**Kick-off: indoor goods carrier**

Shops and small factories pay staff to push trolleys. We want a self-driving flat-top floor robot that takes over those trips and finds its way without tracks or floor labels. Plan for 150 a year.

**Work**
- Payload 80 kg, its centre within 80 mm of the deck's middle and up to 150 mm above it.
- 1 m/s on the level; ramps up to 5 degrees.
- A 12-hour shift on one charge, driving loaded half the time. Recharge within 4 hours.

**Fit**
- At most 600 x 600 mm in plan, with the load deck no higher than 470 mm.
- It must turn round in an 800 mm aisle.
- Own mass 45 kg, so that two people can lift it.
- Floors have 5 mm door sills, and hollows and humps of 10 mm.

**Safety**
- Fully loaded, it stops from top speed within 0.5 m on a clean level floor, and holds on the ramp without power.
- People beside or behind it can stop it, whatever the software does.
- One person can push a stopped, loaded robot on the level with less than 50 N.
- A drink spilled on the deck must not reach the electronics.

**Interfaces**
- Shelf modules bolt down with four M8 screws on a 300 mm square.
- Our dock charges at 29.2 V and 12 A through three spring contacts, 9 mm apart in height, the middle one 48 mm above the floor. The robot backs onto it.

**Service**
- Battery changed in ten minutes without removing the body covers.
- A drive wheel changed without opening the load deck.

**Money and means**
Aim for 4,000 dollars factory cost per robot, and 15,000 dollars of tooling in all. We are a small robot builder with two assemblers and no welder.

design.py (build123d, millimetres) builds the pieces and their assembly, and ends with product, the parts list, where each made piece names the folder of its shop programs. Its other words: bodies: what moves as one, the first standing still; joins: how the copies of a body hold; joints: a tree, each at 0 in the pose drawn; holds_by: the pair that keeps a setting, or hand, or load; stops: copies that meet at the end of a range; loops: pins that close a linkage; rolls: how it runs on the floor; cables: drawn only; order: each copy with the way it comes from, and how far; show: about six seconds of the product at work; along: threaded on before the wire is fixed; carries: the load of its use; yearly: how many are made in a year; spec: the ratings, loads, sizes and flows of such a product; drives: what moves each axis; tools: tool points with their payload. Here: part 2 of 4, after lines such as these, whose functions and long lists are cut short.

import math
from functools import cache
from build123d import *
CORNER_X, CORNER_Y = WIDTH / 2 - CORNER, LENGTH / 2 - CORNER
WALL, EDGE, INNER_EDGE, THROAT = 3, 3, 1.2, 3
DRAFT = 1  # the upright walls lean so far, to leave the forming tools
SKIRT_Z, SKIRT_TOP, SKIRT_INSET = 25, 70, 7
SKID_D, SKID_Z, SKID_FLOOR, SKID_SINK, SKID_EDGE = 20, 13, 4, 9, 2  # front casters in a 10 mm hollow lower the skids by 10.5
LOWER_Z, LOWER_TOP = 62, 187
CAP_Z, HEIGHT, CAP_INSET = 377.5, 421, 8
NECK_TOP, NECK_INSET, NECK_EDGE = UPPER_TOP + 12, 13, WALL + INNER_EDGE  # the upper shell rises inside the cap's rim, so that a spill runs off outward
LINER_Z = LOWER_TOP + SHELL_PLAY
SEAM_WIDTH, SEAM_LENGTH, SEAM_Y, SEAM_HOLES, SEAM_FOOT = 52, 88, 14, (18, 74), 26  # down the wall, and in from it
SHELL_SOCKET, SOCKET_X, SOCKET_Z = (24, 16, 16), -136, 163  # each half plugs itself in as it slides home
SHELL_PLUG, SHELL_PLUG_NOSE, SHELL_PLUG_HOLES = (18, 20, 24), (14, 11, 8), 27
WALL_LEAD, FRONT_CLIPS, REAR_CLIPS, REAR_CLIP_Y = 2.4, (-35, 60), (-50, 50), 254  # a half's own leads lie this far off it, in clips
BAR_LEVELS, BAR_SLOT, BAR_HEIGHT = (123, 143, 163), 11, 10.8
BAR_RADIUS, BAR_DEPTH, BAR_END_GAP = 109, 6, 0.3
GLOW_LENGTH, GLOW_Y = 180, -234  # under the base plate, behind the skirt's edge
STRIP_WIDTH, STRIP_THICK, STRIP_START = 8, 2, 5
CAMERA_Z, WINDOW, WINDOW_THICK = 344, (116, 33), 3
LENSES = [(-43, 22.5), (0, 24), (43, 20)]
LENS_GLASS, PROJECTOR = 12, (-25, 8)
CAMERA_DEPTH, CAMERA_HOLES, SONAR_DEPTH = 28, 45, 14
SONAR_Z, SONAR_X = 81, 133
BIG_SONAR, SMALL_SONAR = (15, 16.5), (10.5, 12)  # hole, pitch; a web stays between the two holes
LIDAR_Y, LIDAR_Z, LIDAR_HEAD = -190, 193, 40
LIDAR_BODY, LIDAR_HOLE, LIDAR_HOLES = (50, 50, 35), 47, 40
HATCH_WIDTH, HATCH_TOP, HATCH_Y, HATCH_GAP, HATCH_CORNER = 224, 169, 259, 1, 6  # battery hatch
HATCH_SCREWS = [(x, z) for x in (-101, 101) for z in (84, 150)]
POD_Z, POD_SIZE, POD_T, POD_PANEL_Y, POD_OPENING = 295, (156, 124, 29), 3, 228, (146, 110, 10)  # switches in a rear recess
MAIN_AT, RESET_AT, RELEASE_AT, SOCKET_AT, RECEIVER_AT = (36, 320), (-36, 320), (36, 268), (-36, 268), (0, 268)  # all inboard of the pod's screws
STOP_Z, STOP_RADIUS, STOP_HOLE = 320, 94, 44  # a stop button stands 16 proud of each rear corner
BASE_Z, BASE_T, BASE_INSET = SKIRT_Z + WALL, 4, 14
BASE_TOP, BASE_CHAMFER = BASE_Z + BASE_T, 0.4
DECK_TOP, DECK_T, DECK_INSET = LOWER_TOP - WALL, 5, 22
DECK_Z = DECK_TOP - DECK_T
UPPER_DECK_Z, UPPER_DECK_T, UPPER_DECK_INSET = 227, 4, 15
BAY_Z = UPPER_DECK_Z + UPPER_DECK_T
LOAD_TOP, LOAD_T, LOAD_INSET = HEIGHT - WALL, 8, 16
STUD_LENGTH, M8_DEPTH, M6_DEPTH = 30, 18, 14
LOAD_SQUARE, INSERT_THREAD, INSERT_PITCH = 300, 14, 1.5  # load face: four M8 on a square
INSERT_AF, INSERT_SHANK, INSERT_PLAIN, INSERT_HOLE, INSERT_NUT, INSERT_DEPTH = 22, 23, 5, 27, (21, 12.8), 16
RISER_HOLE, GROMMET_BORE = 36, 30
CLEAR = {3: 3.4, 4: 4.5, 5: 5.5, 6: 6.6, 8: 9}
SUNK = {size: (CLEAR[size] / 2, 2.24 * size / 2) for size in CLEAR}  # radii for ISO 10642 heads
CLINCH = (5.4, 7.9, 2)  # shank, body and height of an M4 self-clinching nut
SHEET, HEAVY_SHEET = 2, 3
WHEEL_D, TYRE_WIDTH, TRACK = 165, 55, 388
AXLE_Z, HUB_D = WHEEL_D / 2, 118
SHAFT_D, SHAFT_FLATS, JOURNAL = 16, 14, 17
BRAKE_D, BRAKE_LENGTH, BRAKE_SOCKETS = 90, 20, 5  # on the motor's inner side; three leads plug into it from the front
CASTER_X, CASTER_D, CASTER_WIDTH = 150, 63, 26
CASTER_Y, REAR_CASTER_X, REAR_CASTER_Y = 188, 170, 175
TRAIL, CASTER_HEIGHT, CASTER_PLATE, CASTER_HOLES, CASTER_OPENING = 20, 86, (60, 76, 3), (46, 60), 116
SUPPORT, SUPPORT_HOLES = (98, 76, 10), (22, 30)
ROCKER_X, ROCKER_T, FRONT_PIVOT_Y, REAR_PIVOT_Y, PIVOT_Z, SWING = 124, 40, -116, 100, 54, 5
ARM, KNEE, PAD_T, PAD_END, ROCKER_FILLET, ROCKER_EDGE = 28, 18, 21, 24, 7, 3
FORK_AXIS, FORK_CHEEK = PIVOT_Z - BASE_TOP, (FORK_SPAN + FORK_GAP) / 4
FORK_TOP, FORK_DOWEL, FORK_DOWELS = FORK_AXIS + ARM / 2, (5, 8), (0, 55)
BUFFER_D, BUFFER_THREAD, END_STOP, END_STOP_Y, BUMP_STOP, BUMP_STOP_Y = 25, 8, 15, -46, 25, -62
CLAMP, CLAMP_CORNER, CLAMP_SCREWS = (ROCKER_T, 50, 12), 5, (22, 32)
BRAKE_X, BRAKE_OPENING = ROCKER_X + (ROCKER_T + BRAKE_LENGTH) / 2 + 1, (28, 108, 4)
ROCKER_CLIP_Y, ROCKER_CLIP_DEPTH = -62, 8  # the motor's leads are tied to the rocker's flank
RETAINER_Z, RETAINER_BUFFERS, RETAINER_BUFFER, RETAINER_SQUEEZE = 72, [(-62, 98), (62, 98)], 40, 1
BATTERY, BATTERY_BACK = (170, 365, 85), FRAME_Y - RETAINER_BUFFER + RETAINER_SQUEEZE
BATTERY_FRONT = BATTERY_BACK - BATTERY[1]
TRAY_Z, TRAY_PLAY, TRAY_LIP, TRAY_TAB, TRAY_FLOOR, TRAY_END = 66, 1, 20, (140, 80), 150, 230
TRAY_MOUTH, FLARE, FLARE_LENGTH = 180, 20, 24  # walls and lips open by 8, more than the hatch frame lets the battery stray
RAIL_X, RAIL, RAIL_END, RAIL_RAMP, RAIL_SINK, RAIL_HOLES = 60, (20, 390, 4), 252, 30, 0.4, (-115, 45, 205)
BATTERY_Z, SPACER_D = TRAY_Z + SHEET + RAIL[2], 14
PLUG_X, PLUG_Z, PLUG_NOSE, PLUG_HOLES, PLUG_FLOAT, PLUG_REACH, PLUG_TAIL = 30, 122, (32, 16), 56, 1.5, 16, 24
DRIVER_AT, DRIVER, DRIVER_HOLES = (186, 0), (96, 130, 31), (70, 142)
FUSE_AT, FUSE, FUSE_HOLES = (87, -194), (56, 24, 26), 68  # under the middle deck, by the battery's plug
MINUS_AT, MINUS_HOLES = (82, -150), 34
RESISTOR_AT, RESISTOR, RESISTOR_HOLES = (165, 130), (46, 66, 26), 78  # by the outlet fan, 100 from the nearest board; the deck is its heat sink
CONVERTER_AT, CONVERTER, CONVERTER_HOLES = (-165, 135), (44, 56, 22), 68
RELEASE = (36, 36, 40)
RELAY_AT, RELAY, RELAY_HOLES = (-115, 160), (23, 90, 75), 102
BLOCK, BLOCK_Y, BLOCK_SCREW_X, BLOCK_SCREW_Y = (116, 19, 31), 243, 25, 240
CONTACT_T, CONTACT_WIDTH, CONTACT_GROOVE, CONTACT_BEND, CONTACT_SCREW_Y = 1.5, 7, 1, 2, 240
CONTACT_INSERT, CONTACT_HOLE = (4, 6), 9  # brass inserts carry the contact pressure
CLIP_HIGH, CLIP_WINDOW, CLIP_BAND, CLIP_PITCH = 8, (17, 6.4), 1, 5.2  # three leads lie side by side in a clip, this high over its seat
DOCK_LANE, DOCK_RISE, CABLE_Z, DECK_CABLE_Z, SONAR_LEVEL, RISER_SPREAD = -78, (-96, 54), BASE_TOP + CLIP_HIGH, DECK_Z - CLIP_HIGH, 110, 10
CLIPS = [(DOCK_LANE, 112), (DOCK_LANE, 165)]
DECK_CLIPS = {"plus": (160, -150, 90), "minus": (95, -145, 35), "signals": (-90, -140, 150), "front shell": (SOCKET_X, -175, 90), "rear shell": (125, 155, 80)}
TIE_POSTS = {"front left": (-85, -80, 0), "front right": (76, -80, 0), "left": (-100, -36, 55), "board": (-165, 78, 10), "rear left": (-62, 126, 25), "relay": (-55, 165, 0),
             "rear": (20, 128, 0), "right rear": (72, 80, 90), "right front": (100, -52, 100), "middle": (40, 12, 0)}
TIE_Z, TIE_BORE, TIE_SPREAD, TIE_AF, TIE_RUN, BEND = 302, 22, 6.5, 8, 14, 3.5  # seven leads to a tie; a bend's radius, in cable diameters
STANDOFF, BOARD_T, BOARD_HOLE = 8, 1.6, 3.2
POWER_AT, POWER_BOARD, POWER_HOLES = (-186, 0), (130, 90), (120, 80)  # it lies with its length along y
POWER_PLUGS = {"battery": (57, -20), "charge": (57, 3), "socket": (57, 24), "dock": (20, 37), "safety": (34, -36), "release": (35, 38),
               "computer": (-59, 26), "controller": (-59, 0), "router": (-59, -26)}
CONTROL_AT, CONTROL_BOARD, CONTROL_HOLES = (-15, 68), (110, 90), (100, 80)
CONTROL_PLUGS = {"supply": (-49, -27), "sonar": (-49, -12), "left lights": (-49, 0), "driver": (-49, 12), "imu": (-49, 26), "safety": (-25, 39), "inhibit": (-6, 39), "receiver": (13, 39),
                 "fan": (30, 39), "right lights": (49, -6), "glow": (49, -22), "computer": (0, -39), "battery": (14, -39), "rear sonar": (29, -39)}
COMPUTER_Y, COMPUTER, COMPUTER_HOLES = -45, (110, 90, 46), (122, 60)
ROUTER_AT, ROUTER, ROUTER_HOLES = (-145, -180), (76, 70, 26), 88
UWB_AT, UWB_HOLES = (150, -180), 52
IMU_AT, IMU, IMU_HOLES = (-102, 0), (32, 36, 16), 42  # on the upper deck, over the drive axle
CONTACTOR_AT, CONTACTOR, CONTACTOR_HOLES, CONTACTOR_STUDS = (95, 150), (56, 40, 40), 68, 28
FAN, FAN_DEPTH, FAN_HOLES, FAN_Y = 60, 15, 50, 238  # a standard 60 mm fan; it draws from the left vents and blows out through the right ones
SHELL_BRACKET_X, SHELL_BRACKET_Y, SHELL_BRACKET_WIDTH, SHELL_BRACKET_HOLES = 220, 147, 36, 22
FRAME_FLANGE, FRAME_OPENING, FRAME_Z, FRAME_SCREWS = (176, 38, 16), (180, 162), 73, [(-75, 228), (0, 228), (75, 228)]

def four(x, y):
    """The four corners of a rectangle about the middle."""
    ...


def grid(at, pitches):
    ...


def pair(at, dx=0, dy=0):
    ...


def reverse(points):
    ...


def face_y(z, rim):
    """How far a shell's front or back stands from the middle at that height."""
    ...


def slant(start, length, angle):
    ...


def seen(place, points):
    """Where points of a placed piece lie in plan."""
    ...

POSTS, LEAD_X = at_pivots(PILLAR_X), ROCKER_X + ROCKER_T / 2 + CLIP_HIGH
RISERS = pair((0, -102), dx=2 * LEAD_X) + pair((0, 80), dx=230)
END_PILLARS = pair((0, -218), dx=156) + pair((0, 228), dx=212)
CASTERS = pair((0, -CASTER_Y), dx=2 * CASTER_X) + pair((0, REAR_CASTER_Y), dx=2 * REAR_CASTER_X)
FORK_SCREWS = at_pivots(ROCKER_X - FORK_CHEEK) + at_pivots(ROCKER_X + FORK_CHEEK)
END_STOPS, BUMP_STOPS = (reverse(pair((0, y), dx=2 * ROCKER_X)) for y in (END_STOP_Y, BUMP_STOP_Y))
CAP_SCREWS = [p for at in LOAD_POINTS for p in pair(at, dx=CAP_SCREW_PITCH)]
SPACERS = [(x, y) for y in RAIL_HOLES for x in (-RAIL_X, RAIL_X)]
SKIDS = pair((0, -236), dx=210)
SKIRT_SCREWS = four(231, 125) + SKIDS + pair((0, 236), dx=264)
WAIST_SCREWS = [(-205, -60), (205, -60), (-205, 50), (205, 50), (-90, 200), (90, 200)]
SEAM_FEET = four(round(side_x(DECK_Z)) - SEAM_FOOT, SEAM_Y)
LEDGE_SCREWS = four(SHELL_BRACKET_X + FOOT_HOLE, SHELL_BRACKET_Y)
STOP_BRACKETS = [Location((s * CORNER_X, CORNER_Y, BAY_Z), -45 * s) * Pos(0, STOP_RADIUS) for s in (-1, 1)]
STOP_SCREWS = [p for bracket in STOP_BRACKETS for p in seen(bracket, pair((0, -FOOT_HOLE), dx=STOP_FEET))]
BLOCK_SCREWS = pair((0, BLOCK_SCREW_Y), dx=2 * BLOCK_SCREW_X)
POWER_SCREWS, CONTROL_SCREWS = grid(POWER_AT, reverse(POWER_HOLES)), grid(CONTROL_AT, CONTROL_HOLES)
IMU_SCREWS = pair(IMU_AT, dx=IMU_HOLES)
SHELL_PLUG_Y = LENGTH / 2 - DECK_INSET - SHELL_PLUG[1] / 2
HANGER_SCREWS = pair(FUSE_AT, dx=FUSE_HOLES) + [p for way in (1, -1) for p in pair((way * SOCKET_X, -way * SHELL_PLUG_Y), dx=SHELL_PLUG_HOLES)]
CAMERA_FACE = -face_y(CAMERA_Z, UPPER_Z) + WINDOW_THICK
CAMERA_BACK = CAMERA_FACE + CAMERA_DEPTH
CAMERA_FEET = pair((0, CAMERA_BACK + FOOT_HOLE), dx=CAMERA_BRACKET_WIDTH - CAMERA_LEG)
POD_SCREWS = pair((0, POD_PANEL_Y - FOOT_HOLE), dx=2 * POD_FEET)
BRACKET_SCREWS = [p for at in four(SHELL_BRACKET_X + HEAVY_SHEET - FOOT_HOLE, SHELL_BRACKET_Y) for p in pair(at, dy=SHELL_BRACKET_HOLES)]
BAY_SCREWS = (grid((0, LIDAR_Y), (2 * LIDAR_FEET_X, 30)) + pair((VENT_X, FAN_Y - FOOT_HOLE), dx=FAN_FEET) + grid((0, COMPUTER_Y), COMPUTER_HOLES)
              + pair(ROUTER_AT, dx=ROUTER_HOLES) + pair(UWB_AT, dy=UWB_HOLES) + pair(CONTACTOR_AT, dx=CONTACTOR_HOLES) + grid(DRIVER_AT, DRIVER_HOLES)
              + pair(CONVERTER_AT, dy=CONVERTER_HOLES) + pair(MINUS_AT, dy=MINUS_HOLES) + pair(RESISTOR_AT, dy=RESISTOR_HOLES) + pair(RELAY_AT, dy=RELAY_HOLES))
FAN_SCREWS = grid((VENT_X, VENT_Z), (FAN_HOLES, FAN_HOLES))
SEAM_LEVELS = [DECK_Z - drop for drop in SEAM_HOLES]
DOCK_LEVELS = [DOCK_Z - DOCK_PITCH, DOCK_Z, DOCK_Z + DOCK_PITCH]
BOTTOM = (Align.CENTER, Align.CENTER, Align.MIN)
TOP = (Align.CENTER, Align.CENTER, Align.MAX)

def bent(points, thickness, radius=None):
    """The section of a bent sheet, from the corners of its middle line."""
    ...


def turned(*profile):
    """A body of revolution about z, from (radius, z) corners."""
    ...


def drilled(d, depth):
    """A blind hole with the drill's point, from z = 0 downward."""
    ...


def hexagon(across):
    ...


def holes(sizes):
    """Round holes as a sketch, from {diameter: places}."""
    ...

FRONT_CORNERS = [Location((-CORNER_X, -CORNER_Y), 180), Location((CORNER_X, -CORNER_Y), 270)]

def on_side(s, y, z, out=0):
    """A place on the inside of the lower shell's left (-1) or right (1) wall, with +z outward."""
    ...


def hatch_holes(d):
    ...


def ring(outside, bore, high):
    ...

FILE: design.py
def dowel(d, length):
    with BuildPart() as pin:
        Cylinder(d / 2, length, align=BOTTOM)
        chamfer(pin.edges().filter_by(GeomType.CIRCLE), d / 10)
    return pin.part


def buffer(high):
    """Rubber on a steel plate with a tapped boss."""
    with BuildPart() as body:
        Cylinder(BUFFER_D / 2, high, align=BOTTOM)
        Cylinder(3, BUFFER_THREAD, align=BOTTOM, mode=Mode.SUBTRACT)
    return body.part


# ================================================================ battery bay and dock contacts
def make_battery_tray():
    t, front = SHEET, BATTERY_FRONT
    side, top = BATTERY[0] / 2 + TRAY_PLAY + t / 2, t + RAIL[2] + BATTERY[2] + TRAY_PLAY + t / 2
    knee = TRAY_MOUTH + 3 * t
    with BuildPart() as tray:
        with BuildSketch(Plane.XZ.offset(-front - 8)):
            add(bent([(TRAY_LIP - side, top), (-side, top), (-side, t / 2), (side, t / 2), (side, top), (side - TRAY_LIP, top)], t))
        extrude(amount=front + 8 - TRAY_MOUTH)
        with BuildSketch(Plane.XY.offset(3 * t)):  # the walls' flares
            add(bent([(side, TRAY_MOUTH), (side, knee), slant((side, knee), FLARE_LENGTH, 90 - FLARE)], t))
        extrude(amount=top - 5.5 * t)
        with BuildSketch(Plane.YZ.offset(side - TRAY_LIP)):  # the lips' flares
            add(bent([(TRAY_MOUTH, top), (knee, top), slant((knee, top), FLARE_LENGTH, FLARE)], t))
        extrude(amount=TRAY_LIP - 2.5 * t)
        mirror(about=Plane.YZ)
        with BuildSketch(Plane.YZ):
            add(bent([(front + 20, t / 2), (front - t / 2, t / 2), (front - t / 2, TRAY_TAB[1])], t))
        extrude(amount=TRAY_TAB[0] / 2, both=True)
        with BuildSketch():
            with Locations((0, TRAY_END - 30)):
                RectangleRounded(TRAY_FLOOR, 60, 4)
        extrude(amount=t)
        with BuildSketch(Plane.YZ):
            with Locations(((front + TRAY_MOUTH) / 2, top / 2)):
                with GridLocations(102, 1, 3, 1):
                    RectangleRounded(80, 44, 10)
        extrude(amount=side + t, both=True, mode=Mode.SUBTRACT)
        with BuildSketch(Plane.XZ.offset(-front)):
            with Locations((PLUG_X, PLUG_Z - TRAY_Z)):
                RectangleRounded(*[size + 2 * PLUG_FLOAT + 1 for size in PLUG_NOSE], 1.5)
            add(holes({CLEAR[4]: pair((PLUG_X, PLUG_Z - TRAY_Z), dx=PLUG_HOLES)}))
        extrude(amount=t, mode=Mode.SUBTRACT)
        extrude(holes({CLEAR[4]: SPACERS}), amount=t, mode=Mode.SUBTRACT)
    return tray.part


def make_battery_rail():
    """The battery slides on two of these. The ramp starts just inside the skirt, 2 below its edge."""
    wide, long, high = RAIL
    with BuildPart() as rail:
        with BuildSketch(Plane.YZ):
            Polygon((RAIL_END - long, 0), (RAIL_END, 0), (RAIL_END - high / math.tan(math.radians(RAIL_RAMP)), high), (RAIL_END - long, high), align=None)
        extrude(amount=wide / 2, both=True)
        with Locations(*[(0, y, high) for y in RAIL_HOLES]):
            CounterSinkHole(SUNK[4][0], SUNK[4][1] + RAIL_SINK, counter_sink_angle=90)
    return rail.part


def make_battery_retainer():
    """It backs the hatch, and presses the battery home with two buffers."""
    with BuildPart() as retainer:
        with BuildSketch():
            with Locations((0, (HATCH_TOP + RETAINER_Z) / 2 - LOWER_Z)):
                RectangleRounded(HATCH_WIDTH, HATCH_TOP - RETAINER_Z, HATCH_CORNER)
            add(hatch_holes(CLEAR[4]), mode=Mode.SUBTRACT)
        extrude(amount=HEAVY_SHEET)
    return retainer.part


def make_tray_spacer():
    return ring(SPACER_D, CLEAR[4], TRAY_Z - BASE_TOP)


def block_outline():
    with BuildSketch() as outline:
        Rectangle(*BLOCK[:2])
        chamfer(outline.vertices().group_by(Axis.Y)[-1], CONTACT_GROOVE + CONTACT_BEND)  # clears the strips' bends
    return outline.sketch


def make_charging_block():
    with BuildPart() as block:
        with BuildSketch():
            add(block_outline())
            add(holes({CLEAR[4]: [(x, y - BLOCK_Y) for x, y in BLOCK_SCREWS]}), mode=Mode.SUBTRACT)
        extrude(amount=BLOCK[2])
        for z in DOCK_LEVELS:
            with Locations((0, BLOCK[1] / 2, z - BASE_TOP)):
                Box(BLOCK[0], 2 * CONTACT_GROOVE, CONTACT_WIDTH + 0.4, mode=Mode.SUBTRACT)
            with Locations(*[Location((s * BLOCK[0] / 2, CONTACT_SCREW_Y - BLOCK_Y, z - BASE_TOP), (0, 90 * s, 0)) for s in (-1, 1)]):
                add(drilled(CONTACT_INSERT[0], CONTACT_HOLE), mode=Mode.SUBTRACT)
    return block.part


def make_charging_strip():
    t = CONTACT_T
    side, face = (BLOCK[0] + t) / 2, BLOCK[1] / 2 - CONTACT_GROOVE + t / 2
    with BuildPart() as strip:
        with BuildSketch():
            add(bent([(-side, -BLOCK[1] / 2 + 1), (-side, face), (side, face), (side, -BLOCK[1] / 2 + 1)], t, CONTACT_BEND))
        extrude(amount=CONTACT_WIDTH / 2, both=True)
        with BuildSketch(Plane.YZ):
            add(holes({CLEAR[3]: [(CONTACT_SCREW_Y - BLOCK_Y, 0)]}))
        extrude(amount=side + t, both=True, mode=Mode.SUBTRACT)
    return strip.part


def circuit_board(size, pitches):
    with BuildPart() as board:
        with BuildSketch():
            Rectangle(*size)
            add(holes({BOARD_HOLE: grid((0, 0), pitches)}), mode=Mode.SUBTRACT)
        extrude(amount=BOARD_T)
    return board.part


def make_power_board():
    return circuit_board(POWER_BOARD, POWER_HOLES)


def make_controller_board():
    return circuit_board(CONTROL_BOARD, CONTROL_HOLES)


# ================================================================ bought: hub motor, along z with its shaft toward -z
HUB_SIDE, HUB_INSIDE, CORE_WIDTH = 26, 110, 26
MAGNET_RING = (112, 107)  # outside and bore of the steel ring, which is cast into the hub
SHOULDER, BEARING_AT = TRACK / 2 - ROCKER_X - ROCKER_T / 2, (-24, 13)
SHAFT_END, BRAKE_BACK = SHOULDER + ROCKER_T + 2, BRAKE_X - BRAKE_LENGTH / 2 - TRACK / 2
DISC_Z, DISC_T = BRAKE_BACK + 15, 2


def make_motor_stator():
    with BuildPart() as stator:
        add(turned((0, -SHAFT_END), (SHAFT_D / 2 - 0.5, -SHAFT_END), (SHAFT_D / 2, 0.5 - SHAFT_END), (SHAFT_D / 2, -SHOULDER), (12, -SHOULDER), (12, -27), (JOURNAL / 2, -27),
                   (JOURNAL / 2, -14), (11, -14), (11, -3), (30, -3), (30, -CORE_WIDTH / 2), (36, -CORE_WIDTH / 2), (36, CORE_WIDTH / 2), (30, CORE_WIDTH / 2), (30, 3), (11, 3),
                   (11, 13), (JOURNAL / 2, 13), (JOURNAL / 2, 23), (0, 23)))
        with BuildSketch():  # 27 wound teeth
            with PolarLocations(43, 27):
                Rectangle(15, 7)
        extrude(amount=CORE_WIDTH / 2 + 3, both=True)
        with Locations(*[(0, s * (SHAFT_FLATS / 2 + 2), -SHOULDER) for s in (-1, 1)]):
            Box(SHAFT_D, 4, SHAFT_END - SHOULDER, align=TOP, mode=Mode.SUBTRACT)
    return stator.part


def make_motor_brake():
    """Coil, springs, armature and counter plate, fast on the shaft. Without current the springs clamp the disc."""
    rim, face = BRAKE_D / 2, BRAKE_BACK + BRAKE_LENGTH
    with BuildPart() as brake:
        add(turned((12, BRAKE_BACK), (rim, BRAKE_BACK), (rim, face), (20, face), (20, DISC_Z + DISC_T + 0.1), (rim - 4, DISC_Z + DISC_T + 0.1), (rim - 4, DISC_Z - 0.1), (12, DISC_Z - 0.1)))
        with Locations((2 - rim, 0, LEAD_X - TRACK / 2)):
            Box(BRAKE_SOCKETS + 2, 20, 12, align=(Align.MAX, Align.CENTER, Align.CENTER))
    return brake.part


def make_brake_disc():
    """Its sleeve turns with the motor's cover."""
    return turned((14, DISC_Z), (BRAKE_D / 2 - 6, DISC_Z), (BRAKE_D / 2 - 6, DISC_Z + DISC_T), (18, DISC_Z + DISC_T), (18, -HUB_SIDE), (14, -HUB_SIDE))


def make_motor_encoder():
    return ring(52, 22, 4)


def make_motor_magnets():
    with BuildPart() as magnets:  # 30 poles on a steel ring
        add(ring(*MAGNET_RING, CORE_WIDTH))
        with BuildSketch():
            with PolarLocations(HUB_INSIDE / 2 - 2.4, 30):
                Rectangle(2.6, 9)
        extrude(amount=CORE_WIDTH)
    return magnets.part


def make_motor_hub():
    with BuildPart() as hub:
        add(turned((0, 24), (17.5, 24), (17.5, 13), (22, 13), (22, 22), (HUB_INSIDE / 2, 22), (HUB_INSIDE / 2, 4 - HUB_SIDE), (HUB_D / 2, 4 - HUB_SIDE), (HUB_D / 2, HUB_SIDE),
                   (24, HUB_SIDE), (22, TYRE_WIDTH / 2), (0, TYRE_WIDTH / 2)))
        Cylinder(MAGNET_RING[0] / 2, CORE_WIDTH, mode=Mode.SUBTRACT)
        with BuildSketch(Plane.XY.offset(HUB_SIDE)):
            with PolarLocations(40, 6):
                SlotOverall(22, 12)
        extrude(amount=-1.5, mode=Mode.SUBTRACT)
    return hub.part


def make_motor_cover():
    with BuildPart() as cover:
        add(turned((9, -HUB_SIDE), (HUB_D / 2, -HUB_SIDE), (HUB_D / 2, 4 - HUB_SIDE), (22, 4 - HUB_SIDE), (22, -14), (17.5, -14), (17.5, -24), (12.5, -24), (12.5, -25), (9, -25)))
        with Locations((0, 0, -HUB_SIDE)):
            with PolarLocations(HUB_D / 2 - 4, 6):
                Cylinder(3, 1.5, align=TOP)
    return cover.part


def make_hub_bearing_inner():
    return ring(22.8, JOURNAL, 10)


def make_hub_bearing_outer():
    return ring(35, 22.9, 10)


def make_tyre():
    crown = TYRE_WIDTH / 2
    with BuildPart() as tyre:
        with BuildSketch(Plane.XZ):
            with Locations((WHEEL_D / 2 - crown, 0)):
                Circle(crown)
            Rectangle(HUB_D, 2 * TYRE_WIDTH, mode=Mode.SUBTRACT)
        revolve(axis=Axis.Z)
    return tyre.part


# ================================================================ bought: caster, with its origin on the floor under the swivel
def make_caster_plate():
    under = CASTER_HEIGHT - CASTER_PLATE[2]
    with BuildPart() as plate:
        with BuildSketch(Plane.XY.offset(under)):
            RectangleRounded(*CASTER_PLATE[:2], 6)
            add(holes({CLEAR[6]: grid((0, 0), CASTER_HOLES)}), mode=Mode.SUBTRACT)
        extrude(amount=CASTER_PLATE[2])
        add(turned((0, 67), (14, 67), (14, 70), (5, 70), (5, 77), (23, 77), (23, 80), (20, under), (0, under)))
    return plate.part


def make_caster_fork():
    inside, axle = CASTER_WIDTH / 2 + 1, (TRAIL, CASTER_D / 2)
    with BuildPart() as fork:
        with BuildSketch(Plane.YZ.offset(inside)):
            Polygon((-16, 73), (-16, 64), (TRAIL - 7, axle[1] - 5), (TRAIL + 8, axle[1]), (TRAIL + 2, 58), (16, 73), align=None)
            with Locations(axle):
                Circle(9)
        extrude(amount=2.5)
        extrude(hexagon(11).moved(Location((inside + 2.5, *axle), (0, 90, 0))), amount=3)
        mirror(about=Plane.YZ)
        with Locations((0, 0, 70.1)):
            add(ring(46, 10.1, 6.9))
        with Locations(Location((0, *axle), (0, 90, 0))):
            Cylinder(4, 2 * inside)
            with Locations((0, 0, -inside + 0.45), (0, 0, inside - 0.45)):
                Cylinder(7, 0.9)
    return fork.part


def make_caster_wheel():
    with BuildPart() as wheel:
        Cylinder(CASTER_D / 2, CASTER_WIDTH)
        fillet(wheel.edges().filter_by(GeomType.CIRCLE), 1.5)
        with Locations((0, 0, CASTER_WIDTH / 2 - 3), (0, 0, -CASTER_WIDTH / 2)):
            add(ring(46, 22, 3), mode=Mode.SUBTRACT)
        Hole(4.05)
    return wheel.part


# ================================================================ bought: sensors and lights
def make_lidar():
    """It hangs head down; its origin lies at the head's tip."""
    top = LIDAR_HEAD + LIDAR_BODY[2]
    with BuildPart() as lidar:
        add(turned((0, 0), (17, 0), (17.5, 0.5), (17.5, 9), (21.5, 34), (21.5, LIDAR_HEAD), (0, LIDAR_HEAD)))
        with BuildSketch(Plane.XY.offset(LIDAR_HEAD)):
            RectangleRounded(*LIDAR_BODY[:2], 4)
        extrude(amount=LIDAR_BODY[2])
        with Locations(Location((0, LIDAR_BODY[1] / 2, LIDAR_HEAD + 16), (-90, 0, 0))):
            Cylinder(5, 8, align=BOTTOM)
        with Locations(*[(x, y, top) for x, y in grid((0, 0), (LIDAR_HOLES, LIDAR_HOLES))]):
            Hole(1.5, 8)
    return lidar.part


def make_camera():
    """It looks along +z; its origin lies in the face that carries the window."""
    with BuildPart() as camera:
        with BuildSketch():
            SlotOverall(WINDOW[0] - 1, WINDOW[1] - 1)
        extrude(amount=-CAMERA_DEPTH)
        for x, d in LENSES:
            with Locations((x, 0)):
                barrel = d / 2 - 2 * (x == LENSES[0][0])
                add(turned((LENS_GLASS / 2, 0), (barrel, 0), (barrel, WINDOW_THICK), (d / 2 - 2.6, WINDOW_THICK), (LENS_GLASS / 2 + 0.6, 1.6), (LENS_GLASS / 2, 1.6)))
        with Locations((PROJECTOR[0], 0)):
            Cylinder(PROJECTOR[1] / 2, WINDOW_THICK - 1, align=BOTTOM)
        with Locations((0, 0, -CAMERA_DEPTH)):
            Box(12, 7, 8, align=TOP)
            with Locations(*pair((0, 0), dx=2 * CAMERA_HOLES)):
                Cylinder(2, 8, align=BOTTOM, mode=Mode.SUBTRACT)
    return camera.part


def make_camera_lens():
    with BuildPart() as lens:
        with BuildSketch(Plane.XZ):
            with BuildLine():
                Polyline((0, 2.6), (0, 0), (LENS_GLASS / 2, 0), (LENS_GLASS / 2, 1.2))
                TangentArc((0, 2.6), (LENS_GLASS / 2, 1.2), tangent=(1, 0))
            make_face()
        revolve(axis=Axis.Z)
    return lens.part


def make_lens_ring():
    return ring(LENSES[0][1], LENSES[0][1] - 4, WINDOW_THICK)


def sonar(hole, pitch):
    """It looks along +z; its origin lies on the shell's inner face."""
    with BuildPart() as module:
        with BuildSketch():
            RectangleRounded(pitch + hole + 8, 19, 3)
        extrude(amount=-SONAR_DEPTH)
        with Locations(*pair((0, 0), dx=pitch)):
            Cylinder(hole / 2 - 0.3, WALL, align=BOTTOM)
        chamfer(module.edges().group_by(Axis.Z)[-1], 0.5)
        with Locations((0, 9.5 + 2, -SONAR_DEPTH / 2)):
            Box(20, 4, 7)
    return module.part


def make_middle_sonar():
    return sonar(*BIG_SONAR)


def make_side_sonar():
    return sonar(*SMALL_SONAR)


def make_light_strip():
    with BuildPart() as strip:
        with BuildSketch(Plane.XZ.rotated((0, 0, STRIP_START))):
            with Locations((BAR_RADIUS - BAR_DEPTH - STRIP_THICK / 2, 0)):
                Rectangle(STRIP_THICK, STRIP_WIDTH)
        revolve(axis=Axis.Z, revolution_arc=90 - 2 * STRIP_START)
    return strip.part


def make_glow_strip():
    with BuildPart() as strip:
        Box(GLOW_LENGTH, STRIP_WIDTH, STRIP_THICK, align=TOP)
    return strip.part


# ================================================================ bought: supply and electronics
def flanged_case(size, screws, hole=CLEAR[4], flange=SHEET):
    """A unit's case on a mounting plate that reaches past its screws."""
    reach = [max(2 * max(abs(p[k]) for p in screws) + 10, size[k]) for k in (0, 1)]
    with BuildPart() as case:
        with BuildSketch():
            RectangleRounded(*reach, 3)
            add(holes({hole: screws}), mode=Mode.SUBTRACT)
        extrude(amount=flange)
        with BuildSketch():
            RectangleRounded(*size[:2], 3)
        extrude(amount=size[2])
    return case.part


def make_battery():
    """Its origin lies under the middle of its front face, where it plugs in."""
    with BuildPart() as battery:
        with Locations((0, BATTERY[1] / 2)):
            Box(*BATTERY, align=BOTTOM)
        fillet(battery.edges(), 4)
        with Locations((PLUG_X, 0, PLUG_Z - BATTERY_Z)):
            Box(PLUG_HOLES + 12, 6, 26, mode=Mode.SUBTRACT)
            Box(PLUG_NOSE[0] + 0.4, 2 * PLUG_REACH + 2, PLUG_NOSE[1] + 0.4, mode=Mode.SUBTRACT)
        with BuildSketch(Plane.XZ.offset(-3)):  # the socket's funnel
            with Locations((PLUG_X, PLUG_Z - BATTERY_Z)):
                Rectangle(PLUG_NOSE[0] + 4.4, PLUG_NOSE[1] + 4.4)
        extrude(amount=-3.5, taper=30, mode=Mode.SUBTRACT)
        with BuildSketch(Plane.XY.offset(55)):  # handle
            with Locations((0, BATTERY[1])):
                RectangleRounded(110, 56, 12)
                RectangleRounded(94, 40, 5, mode=Mode.SUBTRACT)
        extrude(amount=12)
    return battery.part


def make_plug_frame():
    """The fixed part of the battery's connector. Its origin lies on the face that bears on the tray."""
    with BuildPart() as frame:
        with BuildSketch():
            RectangleRounded(PLUG_HOLES + 12, PLUG_NOSE[1] + 18, 3)
            RectangleRounded(*[size + 2 * PLUG_FLOAT for size in PLUG_NOSE], 2, mode=Mode.SUBTRACT)
            add(holes({4: pair((0, 0), dx=PLUG_HOLES)}), mode=Mode.SUBTRACT)
        extrude(amount=-8)
        with Locations((0, 0, -3)):
            Box(*[size + 6 + 2 * PLUG_FLOAT for size in PLUG_NOSE], 2.1, align=TOP, mode=Mode.SUBTRACT)
    return frame.part


def make_battery_plug():
    """It floats in its frame by more than the battery's play, and its tapered nose finds the socket. The nose points along +z."""
    with BuildPart() as plug:
        with BuildSketch(Plane.XY.offset(-PLUG_TAIL)):
            RectangleRounded(*PLUG_NOSE, 3)
        extrude(amount=PLUG_TAIL + SHEET + PLUG_REACH)
        chamfer(plug.edges().group_by(Axis.Z)[-1], 2)
        with Locations((0, 0, -3.1)):
            Box(*[size + 6 for size in PLUG_NOSE], 2, align=TOP)
    return plug.part


PORT, PORT_PITCH = 8, 11  # how far a plugged socket stands out
DRIVER_PORTS = {name: ((k - 4.5) * PORT_PITCH, 24 if k % 2 else 10) for k, name in enumerate(
    ("minus", "left encoder", "left motor", "bus", "right motor", "right encoder", "plus", "brakes", "resistor", "safety"))}
RELAY_PORTS = {name: (k - 3.5) * PORT_PITCH for k, name in enumerate(("controller", "supply", "contactor", "driver", "right stop", "release", "reset", "left stop"))}
RELEASE_PORTS = {"left brake": (-12, -9), "supply": (-12, 9), "relay": (0, 0), "right brake": (12, 9), "driver": (12, -9)}


def make_motor_driver():
    """Its sockets face -x, the middle of the bay."""
    with BuildPart() as driver:
        add(flanged_case(DRIVER, grid((0, 0), DRIVER_HOLES)))
        with Locations((10, 0, DRIVER[2])):
            with GridLocations(1, 9, 1, 13):
                Box(DRIVER[0] - 20, 5, 6, align=TOP, mode=Mode.SUBTRACT)
        for name, (y, z) in DRIVER_PORTS.items():
            with Locations((-(DRIVER[0] + PORT) / 2, y, z)):
                Box(PORT, 14 if "motor" in name else 10, 10)
    return driver.part


def make_brake_resistor():
    """Its own leads leave toward the driver, and its thermostat's toward the contactor."""
    with BuildPart() as resistor:
        add(flanged_case(RESISTOR, pair((0, 0), dy=RESISTOR_HOLES)))
        with Locations((0, 0, RESISTOR[2])):
            with GridLocations(7, 1, 6, 1):
                Box(3, RESISTOR[1], 5, align=TOP, mode=Mode.SUBTRACT)
        with Locations((-15, -(RESISTOR[1] + PORT) / 2, 16)):
            Box(10, PORT, 8)
        with Locations(across(-RESISTOR[0] / 2, -20, 12, -1)):
            Cylinder(8, PORT, align=BOTTOM)
    return resistor.part


def make_converter():
    with BuildPart() as converter:
        add(flanged_case(CONVERTER, pair((0, 0), dy=CONVERTER_HOLES)))
        with Locations(*on(CONVERTER[2], pair((0, 0), dy=CONVERTER[1] - 16))):
            Box(12, 8, PORT, align=BOTTOM)
    return converter.part


def make_safety_relay():
    with BuildPart() as relay:
        add(flanged_case(RELAY, pair((0, 0), dy=RELAY_HOLES)))
        with Locations(*[(0, y, RELAY[2]) for y in RELAY_PORTS.values()]):
            Box(20, 8, PORT, align=BOTTOM)
    return relay.part


def make_fuse_holder():
    """Its lid covers both studs; the wires leave at its ends."""
    with BuildPart() as holder:
        add(flanged_case(FUSE, pair((0, 0), dx=FUSE_HOLES)))
        chamfer(holder.edges().group_by(Axis.Z)[-1], 2)
    return holder.part


def make_minus_post():
    with BuildPart() as post:
        add(flanged_case((22, 22, 14), pair((0, 0), dy=MINUS_HOLES)))
        Cylinder(6, 20, align=BOTTOM)
        Cylinder(3, 35, align=BOTTOM)
    return post.part


def make_contactor():
    with BuildPart() as contactor:
        add(flanged_case(CONTACTOR, pair((0, 0), dx=CONTACTOR_HOLES)))
        with Locations((0, 0, CONTACTOR[2])):
            Box(2, CONTACTOR[1] - 6, 12, align=BOTTOM)
            with Locations(*pair((0, 0), dx=CONTACTOR_STUDS)):
                Cylinder(5, 3, align=BOTTOM)
                Cylinder(2.5, 12, align=BOTTOM)
        with Locations(*on(28, pair((0, -(CONTACTOR[1] + PORT) / 2), dx=CONTACTOR_STUDS))):  # the coil's two ends
            Box(10, PORT, 7)
    return contactor.part


COMPUTER_PORTS = {"supply": (-24, 34), "router": (-42, 14), "camera": (0, 34), "uwb": (22, 34), "lidar": (42, 14)}


def make_computer():
    with BuildPart() as computer:
        add(flanged_case(COMPUTER, grid((0, 0), COMPUTER_HOLES)))
        with Locations((0, 0, COMPUTER[2])):
            with GridLocations(7, 1, 15, 1):
                Box(4, COMPUTER[1] - 8, 6, align=TOP, mode=Mode.SUBTRACT)
            Box(50, 50, 10, align=BOTTOM)
        with Locations((0, 0, COMPUTER[2] + 4)):
            add(ring(46, 20, 6), mode=Mode.SUBTRACT)
        for x, z in COMPUTER_PORTS.values():
            with Locations((x, -(COMPUTER[1] + PORT) / 2, z)):
                Box(14, PORT, 10)
        with Locations((CONTROL_AT[0], (COMPUTER[1] + PORT) / 2, 34)):
            Box(14, PORT, 8)
    return computer.part


def make_router():
    with BuildPart() as router:
        add(flanged_case(ROUTER, pair((0, 0), dx=ROUTER_HOLES)))
        with Locations(((ROUTER[0] + PORT) / 2, 24, 14)):
            Box(PORT, 14, 10)
        with Locations((20, 10, ROUTER[2])):
            Cylinder(4, PORT, align=BOTTOM)
        with Locations((-22, -24, ROUTER[2]), (22, -24, ROUTER[2])):
            Cone(5, 3.5, 100, align=BOTTOM)
    return router.part


def make_uwb_module():
    with BuildPart() as module:
        add(flanged_case((50, 40, 20), pair((0, 0), dy=UWB_HOLES)))
        with Locations((-25 - PORT / 2, 10, 14)):
            Box(PORT, 12, 7)
        with Locations((12, 0, 20)):
            Cone(5, 3.5, 80, align=BOTTOM)
    return module.part


def make_imu():
    with BuildPart() as imu:
        add(flanged_case(IMU, pair((0, 0), dx=IMU_HOLES), CLEAR[3]))
        with Locations((0, (IMU[1] + PORT) / 2, 11)):
            Box(10, PORT, 6)
    return imu.part


def make_fan():
    with BuildPart() as fan:
        with BuildSketch():
            RectangleRounded(FAN, FAN, 4)
            add(holes({FAN - 3: [(0, 0)], CLEAR[4]: grid((0, 0), (FAN_HOLES, FAN_HOLES))}), mode=Mode.SUBTRACT)
            Circle(13)
        extrude(amount=FAN_DEPTH)
        Box(FAN - 2, 3, 2, align=BOTTOM)
        Box(3, FAN - 2, 2, align=BOTTOM)
        with Locations((0, 0, 8.5)):
            with PolarLocations(19, 7):
                Box(15, 11, 1, rotation=(45, 0, 0))
    return fan.part


# Panel devices point along +z, from the panel's face at z = 0.
def make_stop_button():
    with BuildPart() as button:
        add(turned((0, -14), (11, -14), (11, 0), (15, 0), (15, 8), (10, 9), (10, 17), (20, 18), (20, 24), (16, 28), (8, 29.5), (0, 30)))
    return button.part


def make_stop_contacts():
    with BuildPart() as block:
        with Locations((0, 0, -POD_T)):
            Box(30, 40, 38, align=TOP)
            Cylinder(11, 13, align=TOP, mode=Mode.SUBTRACT)
        with Locations((0, 0, -POD_T - 38)):
            Box(14, 8, 6, align=TOP)
    return block.part


def make_main_switch():
    with BuildPart() as switch:
        add(turned((0, -POD_T - 32), (22, -POD_T - 32), (22, -POD_T), (11, -POD_T), (11, 11), (10, 12), (4, 12), (4, 6.5), (7, 6.5), (7, 2), (0, 2)))
        with Locations((0, -10, -POD_T - 32), (0, 10, -POD_T - 32)):
            Cylinder(5, 3, align=TOP)
            Cylinder(2.5, 12, align=TOP)
    return switch.part


def make_switch_key():
    with BuildPart() as key:
        with Locations((0, 0, 2)):
            Cylinder(4, 14, align=BOTTOM)
        with Locations((0, 0, 5)):  # bayonet pin
            Cylinder(1.5, 13, rotation=(0, 90, 0))
        with BuildSketch(Plane.YZ):
            with Locations((0, 22)):
                RectangleRounded(19, 16, 4)
        extrude(amount=2.5, both=True)
    return key.part


def make_release_switch():
    with BuildPart() as switch:
        with BuildSketch(Plane.XY.offset(-POD_T)):
            RectangleRounded(*RELEASE[:2], 4)
        extrude(amount=-RELEASE[2])
        add(turned((0, -POD_T), (11, -POD_T), (11, 9), (10, 10), (3, 10), (3, 0), (0, 0)))
    return switch.part


def make_release_knob():
    with BuildPart() as knob:
        add(turned((0, 0), (3, 0), (3, 10), (10, 10), (10, 14), (0, 14)))
        with BuildSketch(Plane.XY.offset(14)):
            SlotOverall(19, 6, rotation=90)
        extrude(amount=12)
    return knob.part


def panel_nut(thread, across, high):
    with BuildPart() as nut:
        extrude(hexagon(across), amount=high)
        Hole(thread / 2)
    return nut.part


def make_reset_button():
    return turned((0, -30), (5, -30), (5, -22), (8, -22), (8, 0), (9.5, 0), (9, 2), (6.5, 2), (6.5, 3), (0, 3))


def make_dock_receiver():
    return turned((0, -30), (5, -30), (5, -22), (8, -22), (8, 0), (10, 0), (10, 3), (7, 6), (3, 7.5), (0, 7.5))

def make_shell_socket():
    """It is bonded inside a half of the lower shell, and its funnel finds the plug as the half slides home. Its origin lies on the wall."""
    wide, long, high = SHELL_PLUG_NOSE
    with BuildPart() as socket:
        Box(*SHELL_SOCKET, align=TOP)
        with Locations((0, 0, -SHELL_SOCKET[2])):
            Box(wide + 1, high + 1, long + 1, align=BOTTOM, mode=Mode.SUBTRACT)
        chamfer(socket.faces().sort_by(Axis.Z)[0].inner_wires()[0].edges(), 2)
    return socket.part


def make_shell_plug():
    """It hangs under the middle deck. Its nose floats by 2 in the case"""
    with BuildPart() as plug:
        add(flanged_case(SHELL_PLUG, pair((0, 0), dx=SHELL_PLUG_HOLES)))
        with Locations((0, (SHELL_PLUG[1] + SHELL_PLUG_NOSE[1]) / 2, DECK_Z - SOCKET_Z)):
            Box(*SHELL_PLUG_NOSE)
        chamfer(plug.edges().group_by(Axis.Y)[-1], 1)
    return plug.part


def make_charge_socket():
    """Its contacts are live, so they are sleeves sunk in the insulator. The charger's plug ties the third to minus."""
    with BuildPart() as socket:
        add(turned((0, -24), (5, -24), (5, -16), (8, -16), (8, 0), (10, 0), (10, 2), (8, 2), (8, 9), (0, 9)))
        with Locations((0, 0, 9)):
            with PolarLocations(3.5, 3, 90):
                Hole(1.3, 10)
    return socket.part


def make_cable_clip():
    """Its origin lies under its screw; the tie goes round a bundle that runs along y."""
    with BuildPart() as clip:
        with BuildSketch():
            with Locations((0, -2)):
                RectangleRounded(14, 16, 2)
            Circle(CLEAR[4] / 2, mode=Mode.SUBTRACT)
        extrude(amount=SHEET)
        with BuildSketch(Plane.XZ.offset(5)):
            Rectangle(10, CLIP_HIGH, align=(Align.CENTER, Align.MIN))
            with Locations((0, CLIP_HIGH)):
                SlotOverall(*[size + 2 * CLIP_BAND for size in CLIP_WINDOW])
                SlotOverall(*CLIP_WINDOW, mode=Mode.SUBTRACT)
        extrude(amount=3)
    return clip.part


def make_shell_clip():
    """Its origin lies on the shell; it holds one lead that runs along x."""
    with BuildPart() as clip:
        Box(14, 8, 0.6, align=TOP)
        Box(5, 6, 2 * WALL_LEAD - 0.1, align=TOP)
        with Locations(across(0, 0, -WALL_LEAD)):
            Cylinder(1.7, 5, mode=Mode.SUBTRACT)
    return clip.part


def make_tie_post():
    """Its saddle swivels, and its tie goes round a bundle that runs along x."""
    axis = TIE_Z - BAY_Z
    with BuildPart() as post:
        extrude(hexagon(TIE_AF), amount=axis - TIE_BORE / 2 - CLIP_BAND / 2)
        Cylinder(2, UPPER_DECK_T, align=TOP)
        with Locations(across(-2, 0, axis)):
            add(ring(TIE_BORE + 2 * CLIP_BAND, TIE_BORE, 4))
    return post.part


def grommet(plate, bore=GROMMET_BORE, hole=RISER_HOLE):
    bore, neck, rim = bore / 2, hole / 2, hole / 2 + 3
    return turned((bore, -1.5), (neck + 1, -1.5), (neck + 1, 0), (neck, 0), (neck, plate), (rim, plate), (rim, plate + 2), (bore, plate + 2))


# ================================================================ bought: fasteners
def make_standoff():
    with BuildPart() as standoff:
        extrude(hexagon(5.5), amount=STANDOFF)
        Cylinder(1.5, 4, align=TOP)
        with Locations((0, 0, STANDOFF)):
            Hole(1.5, 6)
    return standoff.part


def make_stud():
    with BuildPart() as stud:
        Cylinder(4, STUD_LENGTH, align=TOP)
    return stud.part


def make_insert_nut():
    (across, high), corner = INSERT_NUT, INSERT_NUT[0] / math.sqrt(3)
    with BuildPart() as nut:
        extrude(hexagon(across), amount=high)
        add(turned((INSERT_THREAD / 2, 0), (across / 2, 0), (corner + 0.1, 1.3), (corner + 0.1, high - 1.3), (across / 2, high), (INSERT_THREAD / 2, high)), mode=Mode.INTERSECT)
    return nut.part


def make_strip_insert():
    return turned((1.5, 0), (CONTACT_INSERT[0] / 2, 0), (CONTACT_INSERT[0] / 2, -CONTACT_INSERT[1]), (1.5, -CONTACT_INSERT[1]))


def make_clinch_nut():
    shank, body, high = CLINCH
    return turned((2, -0.9), (shank / 2, -0.9), (shank / 2, 0), (body / 2, 0), (body / 2, high), (2, high))


@cache
def screw(standard, size, length):
    """ISO7380 button head, ISO4762 cap head, ISO4026 set screw or ISO10642 countersunk head, with its hexagon socket."""
    r = size / 2
    shank = [(0, -length), (r - 0.1 * size, -length), (r, 0.1 * size - length)]
    if standard == "ISO7380":
        d, k, key = {3: (5.7, 1.65, 2), 4: (7.6, 2.2, 2.5), 5: (9.5, 2.75, 3), 6: (10.5, 3.3, 4), 8: (14, 4.4, 5)}[size]
        head = [(r, 0), (d / 2, 0), (d / 2, 0.15 * k), (0.42 * d, 0.55 * k), (0.26 * d, k), (0, k)]
    elif standard == "ISO4762":
        d, k, key = {3: (5.5, 3, 2.5), 4: (7, 4, 3), 5: (8.5, 5, 4), 6: (10, 6, 5)}[size]
        head = [(r, 0), (d / 2, 0), (d / 2, 0.9 * k), (0.45 * d, k), (0, k)]
    elif standard == "ISO4026":
        k, key, head = 0, size / 2, [(r, 0), (0, 0)]
    else:
        k, key = 0, {4: 2.5, 6: 4, 8: 5}[size]
        head = [(r, -0.62 * size), (1.12 * size, 0), (0, 0)]
    with BuildPart() as part:
        add(turned(*shank, *head))
        extrude(hexagon(key).moved(Pos(0, 0, k)), amount=-0.33 * size, mode=Mode.SUBTRACT)
    return part.part


# ================================================================ places
def on(z, places, turn=(0, 0, 0)):
    return [Location((x, y, z), turn) for x, y in places]


def under(z, places):
    return on(z, places, (180, 0, 0))


def forward(x, y, z):
    """A piece whose +z looks to the front."""
    return Location((x, y, z), (90, 0, 0))


def rearward(x, y, z):
    """A piece whose +z looks to the rear, with its +y upward."""
    return Location((x, y, z)) * Rot(0, 0, 180) * Rot(90, 0, 0)


def across(x, y=0, z=0, way=1):
    """A piece whose +z looks to the right (1) or left (-1)."""
    return Location((x, y, z), (0, 90 * way, 0))


def on_front(x, z):
    """A place on the inside of the lower shell's front wall, with +z outward."""
    return forward(x, WALL - face_y(z, LOWER_Z), z) * Rot(-DRAFT, 0, 0)


SIDES = {"right": 1, "left": -1}
TURNS = [Rot(0, 0, 0), Rot(0, 0, 180)]
ROCKERS = [Location(Plane.YZ.offset(s * ROCKER_X)) for s in SIDES.values()]
PIVOTS = [(s, y) for s in SIDES.values() for y in (FRONT_PIVOT_Y, REAR_PIVOT_Y)]
FORKS = [Location((s * ROCKER_X, y, BASE_TOP), 90 - 90 * s) * Rot(90, 0, 0) for s, y in PIVOTS]
SUPPORTS = [Location((s * ROCKER_X, y, CASTER_HEIGHT), 90 - 90 * s) for s in SIDES.values() for y in (-CASTER_Y, REAR_CASTER_Y)]
CLAMPS = under(AXLE_Z - SHAFT_FLATS / 2, [(s * ROCKER_X, 0) for s in SIDES.values()])
MOTORS = [turn * across(TRACK / 2, 0, AXLE_Z) * Rot(0, 0, 90 * s) for turn, s in zip(TURNS, SIDES.values())]
BEARINGS = [motor * Pos(0, 0, z) for motor in MOTORS for z in BEARING_AT]
SWIVELS = [CASTERS[k] for k in (1, 3, 0, 2)]
CASTER_SCREWS = [p for at in SWIVELS for p in grid(at, CASTER_HOLES)]
SEAM_SCREWS = [(s, y, z) for s in SIDES.values() for y in (-SEAM_Y, SEAM_Y) for z in SEAM_LEVELS]
SHELL_SOCKETS = [turn * on_front(SOCKET_X, SOCKET_Z) for turn in TURNS]
SHELL_PLUGS = [turn * Location((SOCKET_X, -SHELL_PLUG_Y, DECK_Z), (180, 0, 0)) for turn in TURNS]
SHELL_CLIPS = [on_front(x, SOCKET_Z) for x in FRONT_CLIPS] + on(LOWER_TOP - WALL, [(x, REAR_CLIP_Y) for x in REAR_CLIPS])
CABLE_CLIPS = (on(BASE_TOP, CLIPS) + [across(s * (ROCKER_X + ROCKER_T / 2), ROCKER_CLIP_Y, AXLE_Z, s) for s in SIDES.values()]
               + [Location((x, y, DECK_Z), heading - 90) * Rot(0, 180, 0) for x, y, heading in DECK_CLIPS.values()])
STOP_BUTTONS = [bracket * rearward(0, 0, STOP_Z - BAY_Z) for bracket in STOP_BRACKETS]
BARS = [corner * Pos(0, 0, z) for corner in FRONT_CORNERS for z in BAR_LEVELS]
SONAR_Y = -face_y(SONAR_Z, LOWER_Z) + WALL
CAMERA_PLACE = forward(0, CAMERA_FACE, CAMERA_Z)
SHELL_BRACKETS = [Location((x, y, BAY_Z), (0, 0, 180 * (x < 0))) for x, y in four(SHELL_BRACKET_X, SHELL_BRACKET_Y)]
LIDAR_TOP = LIDAR_Z + LIDAR_HEAD + LIDAR_BODY[2]
STRIP_ENDS = [Location((s * BLOCK[0] / 2, CONTACT_SCREW_Y, z), (0, 90 * s, 0)) for s in (-1, 1) for z in DOCK_LEVELS]
BOARD_Z = BAY_Z + STANDOFF
POWER_PLACE = Location((*POWER_AT, BOARD_Z), 90)


def in_pod(at, behind=0):
    return rearward(at[0], POD_PANEL_Y - behind, at[1])


# Screws and studs carry a dry thread-locking patch; a liquid locker would craze the covers. The cap's screws also have a sealing patch under the head.
SCREWS = {  # name: standard, size, length, places
    "Caster screw": ("ISO7380", 6, 12, under(CASTER_HEIGHT - CASTER_PLATE[2], CASTER_SCREWS)),
    "Support screw": ("ISO4762", 6, 30, [support * Pos(x, y, SUPPORT[2] + PAD_T) for support in SUPPORTS for x, y in grid((0, 0), SUPPORT_HOLES)]),
    "Pin screw": ("ISO4026", 5, 8, on(BASE_TOP + FORK_TOP, [(s * ROCKER_X + x, y) for s, y in PIVOTS for x in (-FORK_CHEEK, FORK_CHEEK)])),
    "Fork screw": ("ISO7380", 6, 12, under(BASE_Z, FORK_SCREWS)),
    "Foot screw": ("ISO7380", 6, 16, under(BASE_Z, END_PILLARS)),
    "Buffer screw": ("ISO7380", 6, 10, under(BASE_Z, END_STOPS) + on(DECK_TOP, BUMP_STOPS)),
    "Clamp screw": ("ISO4762", 6, 25, [clamp * Pos(x, y, CLAMP[2]) for clamp in CLAMPS for x, y in grid((0, 0), CLAMP_SCREWS)]),
    "Pillar screw": ("ISO7380", 8, 30, under(BASE_Z, POSTS)),
    "Deck screw": ("ISO10642", 6, 16, on(DECK_TOP, END_PILLARS)),
    "Load plate screw": ("ISO10642", 8, 20, on(LOAD_TOP, POSTS)),
    "Cap screw": ("ISO10642", 4, 10, on(HEIGHT, CAP_SCREWS)),
    "Clip screw": ("ISO7380", 4, 6, [clip * Pos(0, 0, SHEET) for clip in CABLE_CLIPS]),
    "Hanger screw": ("ISO7380", 4, 6, under(DECK_Z - SHEET, HANGER_SCREWS)),
    "Block screw": ("ISO4762", 4, 35, on(BASE_TOP + BLOCK[2], BLOCK_SCREWS)),
    "Strip screw": ("ISO4762", 3, 8, [end * Pos(0, 0, CONTACT_T) for end in STRIP_ENDS]),
    "Board screw": ("ISO7380", 3, 6, on(BOARD_Z + BOARD_T, POWER_SCREWS + CONTROL_SCREWS)),
    "Tray screw": ("ISO10642", 4, 45, on(BATTERY_Z - RAIL_SINK, SPACERS)),
    "Plug screw": ("ISO7380", 4, 8, [rearward(x, BATTERY_FRONT, z) for x, z in pair((PLUG_X, PLUG_Z), dx=PLUG_HOLES)]),
    "Retainer screw": ("ISO7380", 6, 12, [rearward(x, HATCH_Y + WALL, z) for x, z in RETAINER_BUFFERS]),
    "Seam foot screw": ("ISO7380", 4, 6, under(DECK_Z - SHEET, SEAM_FEET)),
    "Seam screw": ("ISO10642", 4, 8, [on_side(*at, WALL) for at in SEAM_SCREWS]),
    "Frame screw": ("ISO7380", 4, 8, under(DECK_Z - HEAVY_SHEET, FRAME_SCREWS)),
    "IMU screw": ("ISO7380", 3, 6, on(BAY_Z + SHEET, IMU_SCREWS)),
    "Waist screw": ("ISO7380", 4, 12, on(LINER_Z + WALL, WAIST_SCREWS)),
    "Bay screw": ("ISO7380", 4, 6, on(BAY_Z + SHEET, BAY_SCREWS)),
    "Bracket screw": ("ISO7380", 4, 8, on(BAY_Z + HEAVY_SHEET, BRACKET_SCREWS)),
    "Lidar screw": ("ISO7380", 3, 8, on(LIDAR_TOP + SHEET, grid((0, LIDAR_Y), (LIDAR_HOLES, LIDAR_HOLES)))),
    "Fan screw": ("ISO7380", 4, 20, [rearward(x, FAN_Y + FAN_DEPTH, z) for x, z in FAN_SCREWS]),
    "Pod screw": ("ISO7380", 4, 8, on(BAY_Z + POD_T, POD_SCREWS + STOP_SCREWS)),
    "Ledge screw": ("ISO7380", 4, 10, on(NECK_TOP, LEDGE_SCREWS)),
    "Camera screw": ("ISO7380", 4, 8, [rearward(x, CAMERA_BACK + HEAVY_SHEET, CAMERA_Z) for x in (-CAMERA_HOLES, CAMERA_HOLES)]),
    "Camera foot screw": ("ISO7380", 4, 8, on(BAY_Z + HEAVY_SHEET, CAMERA_FEET)),
    "Skirt screw": ("ISO7380", 4, 8, under(SKIRT_Z, [p for p in SKIRT_SCREWS if p not in SKIDS])),
    "Skid screw": ("ISO7380", 4, 12, under(SKIRT_Z - SKID_FLOOR, SKIDS)),
    "Hatch screw": ("ISO7380", 4, 12, [rearward(x, HATCH_Y + WALL, z) for x, z in HATCH_SCREWS]),
}


def put(piece, places):
    return [place * piece for place in places]


def screws(name):
    return put(screw(*SCREWS[name][:3]), SCREWS[name][3])


# ================================================================ harness
def cable(d, colour, *corners, start="frame"):
    """A cable along straight runs, with a round bend at each corner. What lies under the middle deck rides with the body named in start."""
    points = [Vector(p) for p, last in zip(corners, [None, *corners]) if last is None or math.dist(p, last) > 1]
    ways = [(b - a).normalized() for a, b in zip(points, points[1:])]
    spans = [(b - a).length for a, b in zip(points, points[1:])]
    turns = [0, *(math.tan(math.radians(a.get_angle(b)) / 2) for a, b in zip(ways, ways[1:])), 0]
    through = [(points[0], ways[0])]
    for k in range(1, len(points) - 1):
        radius = min(BEND * d, *[spans[j] / (turns[j] + turns[j + 1] + 1e-9) for j in (k - 1, k)])
        through += [(points[k] - ways[k - 1] * radius * turns[k], ways[k - 1]), (points[k] + ways[k] * radius * turns[k], ways[k])]
    through.append((points[-1], ways[-1]))
    through = [q for p, q in zip([None, *through], through) if p is None or (q[0] - p[0]).length > 1]
    return {"d": d, "finish": f"{colour} rubber", "through": [[start if p.Z < DECK_Z - 10 else "frame", [round(v, 2) for v in p], [round(v, 3) for v in way]] for p, way in through]}


def lead(d, colour, level, first, second, **more):
    """A cable that goes up from each of its two ends and crosses at that level. An end lists its corners from the terminal on."""
    return cable(d, colour, *up(first, level), *reverse(up(second, level)), **more)


def up(end, level):
    return [*end, (*end[-1][:2], level)]


def tied(d, colour, first, second, *ties, **more):
    """A cable from end to end through tie posts, each given with one of its seven places."""
    run = []
    for name, slot in ties:
        aside, high = slant((0, 0), TIE_SPREAD * (slot > 0), 60 * slot)
        run += passing(TIE_POSTS[name], aside, TIE_Z + high, (run or first)[-1])
    return cable(d, colour, *risen(first, run[0][2], d), *run, *reverse(risen(second, run[-1][2], d)), **more)


def passing(holder, aside, z, last):
    """The two corners of a straight run through a tie or clip, the one nearer to the last corner first."""
    *at, heading = holder
    ends = [(*slant(slant(at, aside, heading + 90), run, heading), z) for run in (-TIE_RUN, TIE_RUN)]
    return sorted(ends, key=lambda p: math.dist(p, last))


def risen(end, level, d):
    """An end, carried up to that level. One that has no room for two bends slopes to it instead."""
    return up(end, level) if level - end[-1][2] > 2 * BEND * d else end


def clipped(end, name, slot=0):
    """An end, carried up under the middle deck and through a clip, in its middle or to one side (-1, 1)."""
    start = up(end, DECK_CABLE_Z) if DECK_CABLE_Z - end[-1][2] > 20 else end
    return [*start, *passing(DECK_CLIPS[name], slot * CLIP_PITCH, DECK_CABLE_Z, end[-1])]


def stub(point, way, length):
    return [point, tuple(p + length * w for p, w in zip(point, way))]


def riser(index, slot, *corners):
    """An end below the middle deck, which goes on to one of the nine places in a pair of grommets."""
    return [*corners, (*slant(RISERS[index], RISER_SPREAD * (slot > 0), 45 * slot), corners[-1][2])]


def power_plug(name, pin=(0, 0)):
    return [(*seen(POWER_PLACE * Pos(*POWER_PLUGS[name]), [pin])[0], BOARD_Z + BOARD_T + 6)]


def control_plug(name):
    return [(CONTROL_AT[0] + CONTROL_PLUGS[name][0], CONTROL_AT[1] + CONTROL_PLUGS[name][1], BOARD_Z + BOARD_T + 6)]


def driver_port(name, length=18):
    return stub((DRIVER_AT[0] - DRIVER[0] / 2 - PORT, DRIVER_AT[1] + DRIVER_PORTS[name][0], BAY_Z + DRIVER_PORTS[name][1]), LEFT, length)


def relay_port(name):
    return [(RELAY_AT[0], RELAY_AT[1] + RELAY_PORTS[name], BAY_Z + RELAY[2] + PORT)]


def relay_end(name):
    """Up from the terminal, and over toward the middle of the bay."""
    (port,) = relay_port(name)
    return [port, *stub(stub(port, UP, 14)[1], RIGHT, 22)]


def computer_port(name, length=20):
    return stub((COMPUTER_PORTS[name][0], COMPUTER_Y - COMPUTER[1] / 2 - PORT, BAY_Z + COMPUTER_PORTS[name][1]), FRONT, length)


def pod_end(at, behind, length=14):
    return stub((at[0], POD_PANEL_Y - behind, at[1]), FRONT, length)


def stop_end(k):
    return [tuple((STOP_BUTTONS[k] * Pos(0, 0, -POD_T - depth)).position) for depth in (44, 62)]


def release_port(name, length):
    return pod_end(tuple(a + b for a, b in zip(RELEASE_AT, RELEASE_PORTS[name])), POD_T + RELEASE[2], length)


def converter_port(k):
    return [(*pair(CONVERTER_AT, dy=CONVERTER[1] - 16)[k], BAY_Z + CONVERTER[2] + PORT)]


def coil_end(k, length):
    return stub((*pair((CONTACTOR_AT[0], CONTACTOR_AT[1] - CONTACTOR[1] / 2 - PORT), dx=CONTACTOR_STUDS)[k], BAY_Z + 28), FRONT, length)


def motor_end(s, name):
    """One of a motor's three leads: from its plug through the clip on the rocker, and straight up by the pivot, where the rocker moves it by 4 at most."""
    k = ("motor", "encoder", "brake").index(name) - 1
    y, z = RISERS[0][1] + k * RISER_SPREAD, AXLE_Z + k * CLIP_PITCH
    return [(s * LEAD_X, -BRAKE_D / 2 - BRAKE_SOCKETS, z), (s * LEAD_X, y, z), (s * LEAD_X, y, DECK_Z)]


def battery_end(aside, length):
    return stub((PLUG_X + aside, BATTERY_FRONT - SHEET - PLUG_TAIL, PLUG_Z), FRONT, length)


def shell_end(k, slot=0):
    """From the plug for the front (0) or rear (1) half of the lower shell, through its clip."""
    back = (SHELL_PLUGS[k] * Pos(-slot * CLIP_PITCH, -SHELL_PLUG[1] / 2, CLIP_HIGH)).position
    return clipped(stub(tuple(back), (REAR, FRONT)[k], 12), ("front shell", "rear shell")[k], slot)


def on_socket(k, x, y, off):
    """A point across, above and off the wall from the middle of that half's socket."""
    return tuple((SHELL_SOCKETS[k] * Pos(x, y, -off)).position)


def strip_end(s, front, z, out=0):
    """The end of a corner's light strip, or a point that far beyond it."""
    angle, radius = math.radians(90 - STRIP_START if front else STRIP_START), BAR_RADIUS - BAR_DEPTH - STRIP_THICK
    out = out if front else -out
    return (s * (CORNER_X + radius * math.cos(angle) - out * math.sin(angle)), -CORNER_Y - radius * math.sin(angle) - out * math.cos(angle), z)
